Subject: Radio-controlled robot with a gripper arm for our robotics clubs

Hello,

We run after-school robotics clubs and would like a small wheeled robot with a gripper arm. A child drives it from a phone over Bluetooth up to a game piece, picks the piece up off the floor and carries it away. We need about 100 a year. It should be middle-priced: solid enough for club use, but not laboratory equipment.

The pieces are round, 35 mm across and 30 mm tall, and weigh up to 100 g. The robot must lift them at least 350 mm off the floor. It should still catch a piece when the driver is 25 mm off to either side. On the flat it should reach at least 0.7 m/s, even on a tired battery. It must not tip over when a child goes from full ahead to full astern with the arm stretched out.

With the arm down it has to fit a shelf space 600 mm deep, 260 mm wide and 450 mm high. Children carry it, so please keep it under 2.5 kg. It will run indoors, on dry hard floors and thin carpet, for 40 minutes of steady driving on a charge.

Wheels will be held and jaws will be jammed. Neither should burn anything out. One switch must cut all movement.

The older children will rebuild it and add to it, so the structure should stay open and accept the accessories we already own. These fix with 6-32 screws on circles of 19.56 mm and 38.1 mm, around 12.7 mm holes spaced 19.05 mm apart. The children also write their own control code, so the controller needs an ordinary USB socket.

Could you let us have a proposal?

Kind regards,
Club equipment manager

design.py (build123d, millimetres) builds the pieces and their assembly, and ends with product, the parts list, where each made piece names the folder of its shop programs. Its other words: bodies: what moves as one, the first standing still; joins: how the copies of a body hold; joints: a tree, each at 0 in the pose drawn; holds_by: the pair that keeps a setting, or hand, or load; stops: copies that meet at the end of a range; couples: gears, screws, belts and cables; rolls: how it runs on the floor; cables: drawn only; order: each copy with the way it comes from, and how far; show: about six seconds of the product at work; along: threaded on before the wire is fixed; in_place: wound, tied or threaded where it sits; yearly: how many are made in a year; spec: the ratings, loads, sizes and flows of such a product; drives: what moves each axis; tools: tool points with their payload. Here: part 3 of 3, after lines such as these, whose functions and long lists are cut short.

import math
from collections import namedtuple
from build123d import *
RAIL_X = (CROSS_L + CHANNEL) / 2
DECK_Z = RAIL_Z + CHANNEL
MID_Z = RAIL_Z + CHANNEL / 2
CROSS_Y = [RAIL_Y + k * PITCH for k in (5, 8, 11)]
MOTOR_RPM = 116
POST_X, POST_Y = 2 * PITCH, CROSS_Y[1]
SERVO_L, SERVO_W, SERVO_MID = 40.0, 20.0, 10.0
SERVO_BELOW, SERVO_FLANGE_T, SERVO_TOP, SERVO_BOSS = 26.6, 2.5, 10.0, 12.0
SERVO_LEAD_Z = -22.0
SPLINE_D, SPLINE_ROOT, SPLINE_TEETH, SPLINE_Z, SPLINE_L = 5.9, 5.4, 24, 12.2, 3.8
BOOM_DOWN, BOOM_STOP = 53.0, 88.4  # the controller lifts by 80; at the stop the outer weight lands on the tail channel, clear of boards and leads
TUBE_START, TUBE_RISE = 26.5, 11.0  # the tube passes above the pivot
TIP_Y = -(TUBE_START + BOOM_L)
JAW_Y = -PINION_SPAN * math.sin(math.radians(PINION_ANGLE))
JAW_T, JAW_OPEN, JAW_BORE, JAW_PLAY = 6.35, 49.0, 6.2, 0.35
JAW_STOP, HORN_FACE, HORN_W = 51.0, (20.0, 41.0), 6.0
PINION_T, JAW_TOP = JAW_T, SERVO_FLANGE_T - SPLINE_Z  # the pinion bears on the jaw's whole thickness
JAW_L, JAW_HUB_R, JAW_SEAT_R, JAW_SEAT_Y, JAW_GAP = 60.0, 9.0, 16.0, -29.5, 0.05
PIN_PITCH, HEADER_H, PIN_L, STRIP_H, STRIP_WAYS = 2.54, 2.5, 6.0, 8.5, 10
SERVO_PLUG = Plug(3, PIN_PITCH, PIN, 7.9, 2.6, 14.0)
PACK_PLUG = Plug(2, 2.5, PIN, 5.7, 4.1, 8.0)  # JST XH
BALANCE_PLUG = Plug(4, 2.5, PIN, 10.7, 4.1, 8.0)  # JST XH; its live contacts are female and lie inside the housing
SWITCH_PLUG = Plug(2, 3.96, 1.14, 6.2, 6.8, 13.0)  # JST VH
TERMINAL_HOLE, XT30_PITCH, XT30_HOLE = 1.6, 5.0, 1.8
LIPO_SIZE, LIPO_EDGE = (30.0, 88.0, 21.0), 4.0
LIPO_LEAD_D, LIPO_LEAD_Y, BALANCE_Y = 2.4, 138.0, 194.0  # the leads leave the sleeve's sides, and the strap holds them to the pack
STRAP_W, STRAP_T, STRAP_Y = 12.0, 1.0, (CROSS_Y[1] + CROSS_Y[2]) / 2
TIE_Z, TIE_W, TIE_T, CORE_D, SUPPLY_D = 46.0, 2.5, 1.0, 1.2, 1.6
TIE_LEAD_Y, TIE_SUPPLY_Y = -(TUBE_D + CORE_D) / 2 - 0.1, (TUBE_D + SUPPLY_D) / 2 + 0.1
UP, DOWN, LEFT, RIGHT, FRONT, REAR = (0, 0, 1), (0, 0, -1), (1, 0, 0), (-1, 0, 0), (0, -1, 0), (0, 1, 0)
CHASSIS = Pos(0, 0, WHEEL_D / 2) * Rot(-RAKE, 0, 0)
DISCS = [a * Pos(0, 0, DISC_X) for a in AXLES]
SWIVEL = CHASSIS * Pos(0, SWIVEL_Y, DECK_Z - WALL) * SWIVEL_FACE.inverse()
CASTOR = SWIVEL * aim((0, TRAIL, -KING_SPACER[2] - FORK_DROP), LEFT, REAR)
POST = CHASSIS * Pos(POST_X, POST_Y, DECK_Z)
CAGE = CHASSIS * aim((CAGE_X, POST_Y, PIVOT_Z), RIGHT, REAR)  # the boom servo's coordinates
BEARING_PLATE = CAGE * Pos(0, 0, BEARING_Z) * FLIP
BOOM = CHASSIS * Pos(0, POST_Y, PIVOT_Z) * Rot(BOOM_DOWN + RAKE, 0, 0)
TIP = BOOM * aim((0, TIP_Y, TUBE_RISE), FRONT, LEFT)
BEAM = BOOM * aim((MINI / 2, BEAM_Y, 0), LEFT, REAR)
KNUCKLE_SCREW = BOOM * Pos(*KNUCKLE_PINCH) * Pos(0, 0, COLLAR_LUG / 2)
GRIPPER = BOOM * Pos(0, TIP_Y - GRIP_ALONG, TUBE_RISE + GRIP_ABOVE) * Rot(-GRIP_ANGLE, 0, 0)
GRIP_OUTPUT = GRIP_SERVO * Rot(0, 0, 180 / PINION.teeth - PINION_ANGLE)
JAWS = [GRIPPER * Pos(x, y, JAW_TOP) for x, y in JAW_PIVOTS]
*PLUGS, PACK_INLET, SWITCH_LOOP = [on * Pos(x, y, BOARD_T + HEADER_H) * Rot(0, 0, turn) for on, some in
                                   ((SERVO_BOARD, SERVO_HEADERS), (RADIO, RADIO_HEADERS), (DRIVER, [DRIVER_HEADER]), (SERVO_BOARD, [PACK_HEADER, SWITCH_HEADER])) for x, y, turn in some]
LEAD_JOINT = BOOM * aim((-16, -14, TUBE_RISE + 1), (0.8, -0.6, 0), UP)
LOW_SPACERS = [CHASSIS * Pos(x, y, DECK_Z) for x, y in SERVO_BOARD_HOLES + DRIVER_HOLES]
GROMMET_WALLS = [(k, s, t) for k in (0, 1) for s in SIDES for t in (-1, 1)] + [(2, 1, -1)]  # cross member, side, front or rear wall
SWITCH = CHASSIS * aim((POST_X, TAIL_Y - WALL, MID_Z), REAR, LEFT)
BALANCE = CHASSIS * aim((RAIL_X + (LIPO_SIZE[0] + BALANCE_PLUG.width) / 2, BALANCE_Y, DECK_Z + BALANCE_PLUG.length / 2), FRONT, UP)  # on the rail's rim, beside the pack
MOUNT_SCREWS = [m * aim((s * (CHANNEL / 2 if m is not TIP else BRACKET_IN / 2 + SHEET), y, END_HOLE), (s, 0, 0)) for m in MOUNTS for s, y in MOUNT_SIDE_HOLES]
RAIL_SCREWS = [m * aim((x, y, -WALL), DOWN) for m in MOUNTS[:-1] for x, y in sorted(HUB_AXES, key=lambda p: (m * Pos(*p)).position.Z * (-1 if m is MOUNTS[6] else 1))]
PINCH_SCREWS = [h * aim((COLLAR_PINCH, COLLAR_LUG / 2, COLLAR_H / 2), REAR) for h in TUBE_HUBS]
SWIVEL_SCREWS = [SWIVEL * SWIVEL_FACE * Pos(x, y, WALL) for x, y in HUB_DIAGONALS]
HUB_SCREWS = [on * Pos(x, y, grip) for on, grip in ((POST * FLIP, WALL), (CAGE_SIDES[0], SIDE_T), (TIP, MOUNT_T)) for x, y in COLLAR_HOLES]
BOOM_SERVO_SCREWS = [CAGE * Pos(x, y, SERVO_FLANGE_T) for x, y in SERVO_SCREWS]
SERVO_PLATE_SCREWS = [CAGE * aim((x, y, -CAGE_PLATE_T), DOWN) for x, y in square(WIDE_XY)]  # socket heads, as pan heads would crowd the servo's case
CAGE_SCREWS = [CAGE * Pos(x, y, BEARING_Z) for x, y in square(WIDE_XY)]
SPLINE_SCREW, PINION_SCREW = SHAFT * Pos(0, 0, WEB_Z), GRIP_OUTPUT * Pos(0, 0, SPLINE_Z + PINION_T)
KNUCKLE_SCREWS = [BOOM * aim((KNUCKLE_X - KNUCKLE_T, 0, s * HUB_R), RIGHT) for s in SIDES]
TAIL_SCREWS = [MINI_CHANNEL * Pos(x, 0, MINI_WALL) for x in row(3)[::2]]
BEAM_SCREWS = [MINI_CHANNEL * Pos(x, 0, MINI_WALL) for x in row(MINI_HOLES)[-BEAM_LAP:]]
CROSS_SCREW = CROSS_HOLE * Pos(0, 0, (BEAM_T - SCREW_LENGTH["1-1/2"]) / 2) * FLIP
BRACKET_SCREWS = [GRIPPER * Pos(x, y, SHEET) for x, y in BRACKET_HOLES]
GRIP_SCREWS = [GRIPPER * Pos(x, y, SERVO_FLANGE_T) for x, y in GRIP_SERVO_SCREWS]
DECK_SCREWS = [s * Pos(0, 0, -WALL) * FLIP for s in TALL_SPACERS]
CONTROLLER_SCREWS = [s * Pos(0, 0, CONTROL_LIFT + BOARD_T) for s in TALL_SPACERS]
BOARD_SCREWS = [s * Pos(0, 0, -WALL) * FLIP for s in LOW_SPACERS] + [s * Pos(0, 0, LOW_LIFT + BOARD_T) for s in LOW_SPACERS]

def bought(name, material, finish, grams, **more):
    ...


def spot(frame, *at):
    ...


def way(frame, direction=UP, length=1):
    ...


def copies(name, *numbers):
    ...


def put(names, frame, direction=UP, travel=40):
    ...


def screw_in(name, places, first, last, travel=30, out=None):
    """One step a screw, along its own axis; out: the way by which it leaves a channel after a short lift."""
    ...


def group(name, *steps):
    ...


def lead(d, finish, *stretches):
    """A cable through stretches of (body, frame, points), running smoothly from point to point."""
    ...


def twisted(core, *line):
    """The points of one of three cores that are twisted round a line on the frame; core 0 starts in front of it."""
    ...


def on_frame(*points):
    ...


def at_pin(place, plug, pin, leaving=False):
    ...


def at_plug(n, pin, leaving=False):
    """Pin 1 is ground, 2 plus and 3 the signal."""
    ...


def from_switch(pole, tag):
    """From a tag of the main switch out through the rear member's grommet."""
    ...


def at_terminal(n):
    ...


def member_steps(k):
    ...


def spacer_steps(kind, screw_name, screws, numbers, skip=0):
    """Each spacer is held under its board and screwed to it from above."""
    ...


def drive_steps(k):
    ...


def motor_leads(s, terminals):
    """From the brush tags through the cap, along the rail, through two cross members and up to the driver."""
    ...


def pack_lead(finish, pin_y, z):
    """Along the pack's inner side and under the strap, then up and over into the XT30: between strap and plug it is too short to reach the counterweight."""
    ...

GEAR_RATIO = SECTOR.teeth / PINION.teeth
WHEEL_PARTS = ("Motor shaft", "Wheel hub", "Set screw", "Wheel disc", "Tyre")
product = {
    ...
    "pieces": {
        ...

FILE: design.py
        "Servo pack": bought("NiMH battery pack 6 V 2000 mAh, 5 AA cells", "PVC", "#1a1a1e plastic", 135),
        "Power bank": bought("USB power bank 5 V 1 A 2600 mAh, protected", "ABS", "#12488a plastic", 70),
        "Motor pack": bought("LiPo battery pack 11.1 V 1500 mAh with a balance lead, and a built-in 15 A protection board with its own thermistor", "PVC", "#1668c0 plastic", 125),
        "Balance plug": bought("keyed plug JST XH, 4 ways, 3 A", "PA6", "white plastic", 0.5),
        "Pad": bought("self-adhesive hook-and-loop pad 18 x 60", "PA6", "black fabric", 1),
        "Pack strap": bought("double-sided hook-and-loop strap 12 x 220", "fabric", "#1668c0 fabric", 2),
        "Cable tie": bought("cable tie 2.5 mm", "PA6", "#6cc040 plastic", 0.2),
    },
    "bodies": {
        "frame": [],
        "left wheel": [f"{name}-1" for name in WHEEL_PARTS] + copies("Wheel screw", 1, 2, 3, 4),
        "right wheel": [f"{name}-2" for name in WHEEL_PARTS] + copies("Wheel screw", 5, 6, 7, 8),
        "castor": ["Castor fork-1", "Kingpin-1", "Kingpin nut-1", "Axle-1", "Axle nut-1", *copies("Kingpin spacer", 1, 2, 3),
                   *[c for name in ("Swivel bearing inner", "Axle spacer", "Wheel bearing inner") for c in copies(name, 1, 2)]],
        "rear wheel": ["Rear wheel-1", "Rear tread-1", *copies("Wheel bearing outer", 1, 2)],
        "boom": ["Boom servo output-1", "Hub shaft-1", "Spline screw-1", "Boom bearing inner-1", "Right-angle clamp-1", "Boom pinch screw-1", "Thread cap-1", "Boom tube-1",
                 "Mini channel-1", "Beam-1", "Blue weight-1", "Blue tread-1", "Cross screw-1", "Tube hub-3", "Pinch screw-3", "Four-way mount-8", "Gripper bracket-1", "Gripper plate-1",
                 "Gripper servo-1", "Gripper plug-1", "Extension socket-1", *copies("Hub screw", 9, 10, 11, 12), *copies("Mount screw", 29, 30, 31, 32),
                 *[c for name in ("Flange screw", "Tail screw", "Beam screw", "Orange weight", "Orange tread", "Pivot insert", "Jaw bush", "Pivot washer", "Pivot screw") for c in copies(name, 1, 2)],
                 *[c for name in ("Nut", "Bracket screw", "Servo screw") for c in copies(name, 1, 2, 3, 4)]],
        "pinion": ["Gripper servo output-1", "Pinion-1", "Pinion screw-1"],
        "driven jaw": ["Driven jaw-1"],
        "idle jaw": ["Idle jaw-1"],
    },

    "joins": [
        *[[f"Motor clamp-{k}", f"Gearbox-{k}", "clamp"] for k in (1, 2)],
        *[[f"Motor cap-{k}", f"Motor-{k}", "press"] for k in (1, 2)],
        *[[f"Tyre-{k}", f"Wheel disc-{k}", "press"] for k in (1, 2)],
        *[[f"Swivel bearing outer-{k}", "Swivel housing-1", "press"] for k in (1, 2)],
        *[[f"Wheel bearing outer-{k}", "Rear wheel-1", "press"] for k in (1, 2)],
        *[[f"Axle spacer-{k}", f"Wheel bearing inner-{k}", "press"] for k in (1, 2)],
        *[[f"Pivot insert-{k}", "Gripper plate-1", "press"] for k in (1, 2)],
        ["Tube hub-1", "Post tube-1", "clamp"], ["Tube hub-2", "Post tube-1", "clamp"], ["Tube hub-3", "Boom tube-1", "clamp"], ["Right-angle clamp-1", "Boom tube-1", "clamp"],
        ["Boom bearing outer-1", "Bearing plate-1", "press"],
        ["Thread cap-1", "Boom pinch screw-1", "press"], ["Cable tie-1", "Post tube-1", "tie"], ["Pack strap-1", "Side rail-1", "tie"], ["Pack strap-1", "Motor pack-1", "tie"],
        *[[f"Grommet-{n}", f"Cross member-{wall[0] + 1}", "snap"] for n, wall in enumerate(GROMMET_WALLS, 1)],
        ["Blue weight-1", "Orange weight-1", "rests"], ["Orange weight-2", "Blue weight-1", "rests"],
        *[[f"Header-{n}", f"{name} board-1", "solder"] for n, name in enumerate(["Servo"] * 3 + ["Radio"] * 2 + ["Driver"], 1)],
        *[[f"Plug-{n}", f"Header-{n}", "press"] for n in range(1, len(PLUGS) + 1)],
        *[join for name in ("Servo pack", "Switch") for join in ([f"{name} socket-1", "Servo board-1", "solder"], [f"{name} plug-1", f"{name} socket-1", "press"])],
        ["Socket strip-1", "Controller board-1", "solder"], ["USB socket-1", "Controller board-1", "solder"], ["Pin strip-1", "Radio board-1", "solder"],
        ["Terminal block-1", "Driver board-1", "solder"], ["Pack socket-1", "Driver board-1", "solder"],
        ["Pin strip-1", "Socket strip-1", "press"], ["USB B plug-1", "USB socket-1", "press"], ["USB A plug-1", "Power bank-1", "press"],
        ["Pack plug-1", "Pack socket-1", "press"], ["Gripper plug-1", "Extension socket-1", "press"],
        ["Pad-1", "Side rail-1", "glue"], ["Pad-1", "Power bank-1", "glue"], ["Pad-2", "Power bank-1", "glue"], ["Pad-2", "Motor pack-1", "glue"],
        ["Pad-3", "Side rail-1", "glue"], ["Pad-3", "Servo pack-1", "glue"],
    ],
    "joints": [
        {"name": "left wheel", "type": "hinge", "on": "frame", "moves": "left wheel", "at": spot(DISCS[0]), "axis": LEFT},
        {"name": "right wheel", "type": "hinge", "on": "frame", "moves": "right wheel", "at": spot(DISCS[1]), "axis": LEFT},
        {"name": "castor", "type": "hinge", "on": "frame", "moves": "castor", "at": spot(SWIVEL), "axis": way(SWIVEL), "holds_by": "load"},
        {"name": "rear wheel", "type": "hinge", "on": "castor", "moves": "rear wheel", "at": spot(CASTOR), "axis": LEFT},
        {"name": "boom", "type": "hinge", "on": "frame", "moves": "boom", "at": spot(BEARING_PLATE), "axis": RIGHT, "range": [0, BOOM_STOP]},
        {"name": "jaws", "type": "hinge", "on": "boom", "moves": "driven jaw", "at": spot(JAWS[0]), "axis": way(GRIPPER), "range": [0, JAW_STOP]},
        {"name": "idle jaw", "type": "hinge", "on": "boom", "moves": "idle jaw", "at": spot(JAWS[1]), "axis": way(GRIPPER)},
        {"name": "pinion", "type": "hinge", "on": "boom", "moves": "pinion", "at": spot(GRIP_OUTPUT, 0, 0, SPLINE_Z), "axis": way(GRIPPER)},
    ],
    "stops": [{"joint": "jaws", "at": JAW_STOP, "between": ["Idle jaw-1", "Driven jaw-1"]}, {"joint": "boom", "at": BOOM_STOP, "between": ["Orange tread-2", "Tail channel-1"]}],
    "couples": [
        {"follows": "idle jaw", "drive": "jaws", "ratio": -1, "between": ["Idle jaw-1", "Driven jaw-1"]},
        {"follows": "pinion", "drive": "jaws", "ratio": -GEAR_RATIO, "between": ["Pinion-1", "Driven jaw-1"]},
    ],
    "drives": [
        {"joint": "left wheel", "by": ["Gearbox-1", "Motor shaft-1"], "rated": 0.3, "peak": 2.0, "speed": 6 * MOTOR_RPM},
        {"joint": "right wheel", "by": ["Gearbox-2", "Motor shaft-2"], "rated": 0.3, "peak": 2.0, "speed": 6 * MOTOR_RPM},
        {"joint": "boom", "by": ["Boom servo-1", "Boom servo output-1"], "rated": 0.6, "peak": 1.7, "speed": 300},
        {"joint": "jaws", "by": ["Gripper servo-1", "Gripper servo output-1"], "rated": 0.4, "peak": 1.1, "speed": 95},
    ],
    "tools": [{"on": "Gripper plate-1", "at": spot(GRIPPER, 0, JAW_Y + JAW_SEAT_Y, JAW_TOP - JAW_T / 2), "payload_kg": 0.1}],
    "rolls": {"along": [0, -1, 0], "wheels": [["left wheel", "Tyre-1"], ["right wheel", "Tyre-2"], ["rear wheel", "Rear tread-1"]]},
    # Supplies, with their grounds joined through the signal leads:
    #   11.1 V, 10 A: motor pack > XT30 > 10 A fuse > main switch, first pole > driver board > a synchronous bridge, a shunt and a 1.5 A resettable fuse for each motor
    #     (0.9 A rated, 4.9 A at stall). The driver ramps from full ahead to full reverse in 0.6 s, braking into the pack. It holds each motor to 1.2 A either way, which is
    #     0.5 N m where 0.7 would lift the castor, and to 0.9 A RMS over 10 s, which is 2 W in the winding. It reads the pack through a divider and stops at 9.9 V.
    #     The cells' taps end in a female plug, for the charger only.
    #   6 V, 3 A: servo pack > XH plug > 2.6 A resettable fuse > VH plug > main switch, second pole > servo board > a resettable fuse and a shunt for each servo:
    #     boom 2 A (1.3 A RMS at its rated torque, 2.2 A at stall), gripper 0.75 A (0.5 A RMS, 0.8 A at stall). Each servo has its own potentiometer and bridge.
    #     When a shunt shows a stall for 0.2 s, the board backs that servo off to its rated current: the jaws hold with 0.4 N m, the boom leans on its stop with 0.6.
    #   5 V, 0.5 A: power bank > USB > controller board > radio board, which passes pin 12 to the driver and pin 11 to the servo board.
    #     The controller's jack takes 7 to 12 V through a regulator, and then shuts the USB supply off.
    # The main switch cuts all four drives and both of their packs; there are no brakes, encoders or sensors.
    "cables": [
        *motor_leads(1, (6, 5)), *motor_leads(-1, (2, 1)),
        # main switch: first pole to the driver; second pole up the post, under its tie, and on to the servo board
        *[lead(2.2, "red plastic", from_switch(-1, k), on_frame((POST_X - 10, 166, MID_Z + 3 * k + 3)), at_terminal(n)) for k, n in ((1, 4), (-1, 3))],
        *[lead(SUPPLY_D, finish, from_switch(1, tag), on_frame((45 + k, 166.5 + k, 42 + k), (46 + k, 162 + k, 56), (44 + k, 158, 71), (39.5 + k, 150, 86)),
               ("frame", POST * Pos(k, TIE_SUPPLY_Y, TIE_Z), [(0, 0, -3), (0, 0, TIE_W + 2)]), on_frame(*loop), at_pin(SWITCH_LOOP, SWITCH_PLUG, pin))
          for finish, tag, k, pin, loop in (("black plastic", -1, -SUPPLY_D / 2, 1, [(37.3, 146.3, 116), (35, 147, 125), (28, 148.5, 129), (21, 147, 124), (19, 144, 105), (20, 135, 93), (27, 114, 92), (35, 98, 95)]),
                                            ("red plastic", 1, SUPPLY_D / 2, 2, [(42, 147, 110), (49, 145, 116), (54, 138, 112), (52, 129, 102), (46, 112, 95), (42, 97, 94)]))],
        # motor pack, and its balance lead, which runs under the strap on the outer side
        pack_lead("red plastic", -XT30_PITCH / 2, DECK_Z + 4 + LIPO_LEAD_D), pack_lead("black plastic", XT30_PITCH / 2, DECK_Z + 4),
        *[lead(CORE_D, finish, ("frame", CHASSIS * Pos(RAIL_X + (LIPO_SIZE[0] + CORE_D) / 2, 0, DECK_Z + 2 + pin * CORE_D),
                                [(-CORE_D / 2, LIPO_LEAD_Y, 0), (0, LIPO_LEAD_Y + 10, 0), (0, STRAP_Y + STRAP_W / 2, 0)]), at_pin(BALANCE, BALANCE_PLUG, pin))
          for pin, finish in enumerate(("black plastic", "blue plastic", "yellow plastic", "red plastic"), 1)],
        # servo pack
        *[lead(SUPPLY_D, finish, on_frame((84, 52 + k, 67.5), (86, 49 + k, 72), (84 + k, 48, 80), (79 + k, 50, 91), (71, 56 - k, 101 - k * 0.4), (60, 63 - k, 98), (51, 68 - k, 89)), at_pin(PACK_INLET, PACK_PLUG, pin))
          for finish, k, pin in (("red plastic", -0.9, 2), ("black plastic", 0.9, 1))],
        # boom servo: twisted, wound down the post, and flat under the tie
        *[lead(CORE_D, finish, ("frame", CAGE, [(-13, k, SERVO_LEAD_Z)]),
               on_frame(*twisted(k / CORE_D, (34.5, 127.6, 109), (29.3, 131, 112.5), (27.5, 140, 115), (39, 149, 118), (49, 138, 121), (43, 127, 126), (31, 128, 133), (27, 140, 137), (38, 149, 138),
                                 (52, 143, 138.5), (60, 127, 146), (66, 117, 156), (70.5, 115, 165), (72.6, 119.5, 170.8))[::-1]),
               ("frame", POST * Pos(k, TIE_LEAD_Y, TIE_Z), [(0, 0, TIE_W + 1), (0, 0, 0), (0, -1, -3), (0, -6, -8)]), on_frame((34 + k, 108, 88), (28 + k, 86, 94)), at_plug(1, pin))
          for finish, k, pin in (("black plastic", CORE_D, 1), ("red plastic", 0, 2), ("#e08a2a plastic", -CORE_D, 3))],
        # gripper servo, through the boom tube, and its extension
        *[lead(CORE_D, finish, ("boom", GRIPPER, [(SERVO_L / 2 + 3, -k, SERVO_FLANGE_T - SERVO_LEAD_Z), (25 + k, 4 - k, 28), (21 + k, 14, 36)]),
               ("boom", BOOM * Pos(k, 0, TUBE_RISE), [(13, -232, 20), (6, -204, 9), (2.5, TIP_Y - 8, 1), (0, TIP_Y + 5, 0)]),
               ("boom", BOOM * Pos(0, 0, TUBE_RISE + k), [(0, -TUBE_START - 8, 0), (-2, -TUBE_START + 1, 0)]), ("boom", LEAD_JOINT, [((pin - 2) * PIN_PITCH, 0, SERVO_PLUG.height)]))
          for finish, k, pin in (("black plastic", -CORE_D, 1), ("red plastic", 0, 2), ("white plastic", CORE_D, 3))],
        *[lead(1.3, finish, ("boom", LEAD_JOINT, [((pin - 2) * PIN_PITCH, 0, -SERVO_PLUG.height / 2 - z) for z in (0, 3)]),
               on_frame((-25 + k, 145, 158), (-20 + k, 150, 141), (-8 + k, 149, 125 + k), (10, 137, 113 + k), (27, 115, 111 + k), (40 + k, 86, 103 + k)), at_plug(3, pin))
          for finish, k, pin in (("black plastic", 1.4, 1), ("yellow plastic", 0, 2), ("green plastic", -1.4, 3))],
        # serial lines, each with its ground
        *[lead(1.3, finish, at_plug(4, pin, leaving=True), on_frame((-27, 146 + k, 109 + k), (-20 + k, 160, 102 + k), (-20 + k, 170, 92)), at_plug(6, pin))
          for finish, k, pin in (("#d8c860 plastic", 0.7, 3), ("black plastic", -0.7, 1))],
        *[lead(1.3, finish, at_plug(5, pin, leaving=True), on_frame((-10 + k, 132 + k, 107 + k), (9, 118, 102 + k), (22, 98, 102 + k), (31, 78 + k, 96 + k)), at_plug(2, pin))
          for finish, k, pin in (("yellow plastic", 0.7, 3), ("black plastic", -0.7, 1))],
        # USB: it crosses under the driver board, between its spacers, out of the counterweight's way
        lead(4.0, "#2a62a8 plastic", on_frame((-81, 122, 75.2), (-92, 125, 76), (-100, 137, 81), (-94, 155, 89), (-79, 173, 91), (-65, 187, 82), (-56, 193, 67), (-42, CROSS_Y[2], 56.5),
                                              *[(x, CROSS_Y[2], DECK_Z + 2.3) for x in (-24, 0, 24)], (37, 196, 55.6), (47, 204, 55.8), (51, 216, 55.2), (50, 232, 48), (49.5, 247, 39),
                                              (53.5, 257, 35), (63, 261, 33.5), (72.3, 257, 33), (RAIL_X, 247.5, 33), (RAIL_X, 241, 33))),
    ],
    "order": [
        group("tail", {"put": ["Tail channel-1"]}, put("Four-way mount-7", CHASSIS, FRONT, 20), screw_in("Mount screw", MOUNT_SCREWS, 25, 28)),
        group("front member", member_steps(1)),
        group("middle member", member_steps(2), put("Tube hub-1", CHASSIS), screw_in("Hub screw", HUB_SCREWS, 1, 4, 50)),
        group("rear member", member_steps(3), put("@tail", CHASSIS, REAR), screw_in("Rail screw", RAIL_SCREWS, 25, 28, 8, DOWN)),
        {"put": ["Side rail-1"]},
        *[put(f"@{name} member", CHASSIS, RIGHT) for name in ("front", "middle", "rear")],
        put("Side rail-2", CHASSIS, RIGHT),
        *screw_in("Rail screw", RAIL_SCREWS, 1, 24, 8, UP),
        *drive_steps(1), *drive_steps(2),
        # Each sleeve is pressed into its bearing first, with a hollow anvil under the inner ring; each bearing then goes into the wheel by its outer ring
        *[group(f"wheel bearing {k}", {"put": [f"Wheel bearing outer-{k}", f"Wheel bearing inner-{k}"]}, put(f"Axle spacer-{k}", CASTOR, side)) for k, side in ((1, UP), (2, DOWN))],
        group("rear wheel", {"put": ["Rear wheel-1", "Rear tread-1"]}, put("@wheel bearing 1", CASTOR, UP), put("@wheel bearing 2", CASTOR, DOWN)),
        group("kingpin", {"put": ["Kingpin-1"]}, put("Kingpin spacer-3", SWIVEL, DOWN)),
        group("castor", {"put": ["Swivel housing-1"]}, put(["Swivel bearing outer-1", "Swivel bearing inner-1"], SWIVEL, DOWN), put("Kingpin spacer-2", SWIVEL),
              put(["Swivel bearing outer-2", "Swivel bearing inner-2"], SWIVEL), put("@kingpin", SWIVEL),
              put("Kingpin spacer-1", SWIVEL, DOWN), put("Castor fork-1", SWIVEL, DOWN), put("Kingpin nut-1", SWIVEL, DOWN, 80),
              put("@rear wheel", SWIVEL, DOWN, 80), put("Axle-1", CASTOR, UP, 60), put("Axle nut-1", CASTOR, DOWN)),
        put("@castor", CHASSIS, DOWN), *screw_in("Swivel screw", SWIVEL_SCREWS, 1, 4),
        put("Post tube-1", CHASSIS), *screw_in("Pinch screw", PINCH_SCREWS, 1, 1),
        {"put": ["Main switch-1"], "path": [way(CHASSIS, FRONT, 16.5), way(CHASSIS, DOWN, 60)]}, put("Switch nut-1", SWITCH),
        group("controller", {"put": ["Controller board-1"]}, put(["Socket strip-1", "USB socket-1"], CHASSIS), spacer_steps("Tall", "Controller screw", CONTROLLER_SCREWS, (1, 2, 3, 4))),
        group("servo board", {"put": ["Servo board-1"]}, put([*copies("Header", 1, 2, 3), "Servo pack socket-1", "Switch socket-1"], CHASSIS),
              spacer_steps("Low", "Board screw", BOARD_SCREWS, (1, 2), len(LOW_SPACERS))),
        group("driver", {"put": ["Driver board-1"]}, put(["Header-6", "Terminal block-1", "Pack socket-1"], CHASSIS), spacer_steps("Low", "Board screw", BOARD_SCREWS, (3, 4, 5, 6), len(LOW_SPACERS))),
        group("radio", {"put": ["Radio board-1"]}, put([*copies("Header", 4, 5), "Pin strip-1"], CHASSIS)),
        put("@controller", CHASSIS), *screw_in("Deck screw", DECK_SCREWS, 1, 4, 50),
        put("@servo board", CHASSIS), *screw_in("Board screw", BOARD_SCREWS, 1, 2, 50),
        put("@driver", CHASSIS), *screw_in("Board screw", BOARD_SCREWS, 3, 6, 50), put("@radio", CHASSIS),
        put("Pad-1", CHASSIS, UP, 60), put("Power bank-1", CHASSIS, UP, 60), put("Pad-2", CHASSIS), put("Motor pack-1", CHASSIS), put("Balance plug-1", CHASSIS), {"put": ["Pack strap-1"], "in_place": "tied"},
        put("Pad-3", CHASSIS, UP, 60), put("Servo pack-1", CHASSIS, UP, 60),
        group("cage foot", {"put": ["Tube hub-2"]}, put("Cage side-1", CHASSIS), screw_in("Hub screw", HUB_SCREWS, 5, 8)),
        group("bearing plate", {"put": ["Bearing plate-1"]}, put(["Boom bearing outer-1", "Boom bearing inner-1"], CAGE)),
        group("cage", {"put": ["Servo plate-1"]}, put(["Boom servo-1", "Boom servo output-1"], CAGE), screw_in("Boom servo screw", BOOM_SERVO_SCREWS, 1, 4),
              put("@cage foot", CAGE), put("Cage side-2", CAGE), screw_in("Servo plate screw", SERVO_PLATE_SCREWS, 1, 4, 40),
              put("@bearing plate", CAGE), put("Hub shaft-1", CAGE), put("Spline screw-1", SPLINE_SCREW), screw_in("Cage screw", CAGE_SCREWS, 1, 4)),
        put("@cage", CHASSIS), *screw_in("Pinch screw", PINCH_SCREWS, 2, 2),
        put("Right-angle clamp-1", CAGE), *screw_in("Flange screw", KNUCKLE_SCREWS, 1, 2),
        put("Boom tube-1", BOOM, FRONT), put("Boom pinch screw-1", KNUCKLE_SCREW), put("Thread cap-1", KNUCKLE_SCREW, DOWN, 15),
        put("Mini channel-1", CAGE), *screw_in("Tail screw", TAIL_SCREWS, 1, 2),
        *[group(name, {"put": [f"Pivot screw-{k}"]}, put(f"Pivot washer-{k}", GRIPPER), put(f"{name.capitalize()}-1", GRIPPER), put(f"Jaw bush-{k}", GRIPPER)) for k, name in ((1, "driven jaw"), (2, "idle jaw"))],
        group("gripper", {"put": ["Gripper plate-1"]}, put(copies("Pivot insert", 1, 2), GRIPPER), put(["Gripper servo-1", "Gripper servo output-1"], GRIPPER), screw_in("Servo screw", GRIP_SCREWS, 1, 4, 40),
              put("@driven jaw", GRIPPER, DOWN), put("@idle jaw", GRIPPER, DOWN), put("Pinion-1", GRIPPER, DOWN), put("Pinion screw-1", PINION_SCREW),
              put("Gripper bracket-1", GRIPPER), screw_in("Bracket screw", BRACKET_SCREWS, 1, 4, 80)),
        group("boom tip", {"put": ["Four-way mount-8"]}, put("Tube hub-3", TIP, DOWN), screw_in("Hub screw", HUB_SCREWS, 9, 12), put("@gripper", TIP), screw_in("Mount screw", MOUNT_SCREWS, 29, 32)),
        put("@boom tip", TIP, UP, 15), *screw_in("Pinch screw", PINCH_SCREWS, 3, 3),
        group("cross screw", {"put": ["Cross screw-1"]}, put("Nut-3", CROSS_SCREW, DOWN)),
        group("counterweight", {"put": ["Beam-1"]}, put("@cross screw", CROSS_SCREW, UP, 50), put("Nut-4", CROSS_SCREW, DOWN),
              [put([f"{colour} weight-{n}", f"{colour} tread-{n}"], BOOM, FRONT, 100) for colour, n in (("Orange", 2), ("Blue", 1), ("Orange", 1))]),
        put("@counterweight", BOOM, REAR), *[step for n in (2, 1) for step in (*screw_in("Beam screw", BEAM_SCREWS, n, n), put(f"Nut-{n}", BEAM))],
        put([*copies("Plug", *range(1, len(PLUGS) + 1)), "Switch plug-1", "Servo pack plug-1"], CHASSIS, UP, 20),
        put("Pack plug-1", CHASSIS, UP, 20), put("USB B plug-1", CHASSIS, RIGHT, 20), put("USB A plug-1", CHASSIS, REAR, 20),
        put("Gripper plug-1", LEAD_JOINT, DOWN), put("Extension socket-1", LEAD_JOINT, DOWN), {"put": ["Cable tie-1"], "in_place": "tied"},
    ],
    "show": [
        {"move": {"boom": 30, "jaws": JAW_OPEN}, "seconds": 1},
        {"move": {"roll": 150}, "seconds": 1},
        {"move": {"boom": 0}, "seconds": 0.8},
        {"move": {"jaws": 8}, "seconds": 0.7},
        {"move": {"boom": 70}, "seconds": 1.3},
        {"move": {"roll": 0}, "seconds": 1.2},
    ],
    "spec": {"grams": 2310, "volts": 11.1, "loads": [{"joint": "boom", "newton_metres": 1.7}, {"joint": "jaws", "newton_metres": 1.1}]},
}
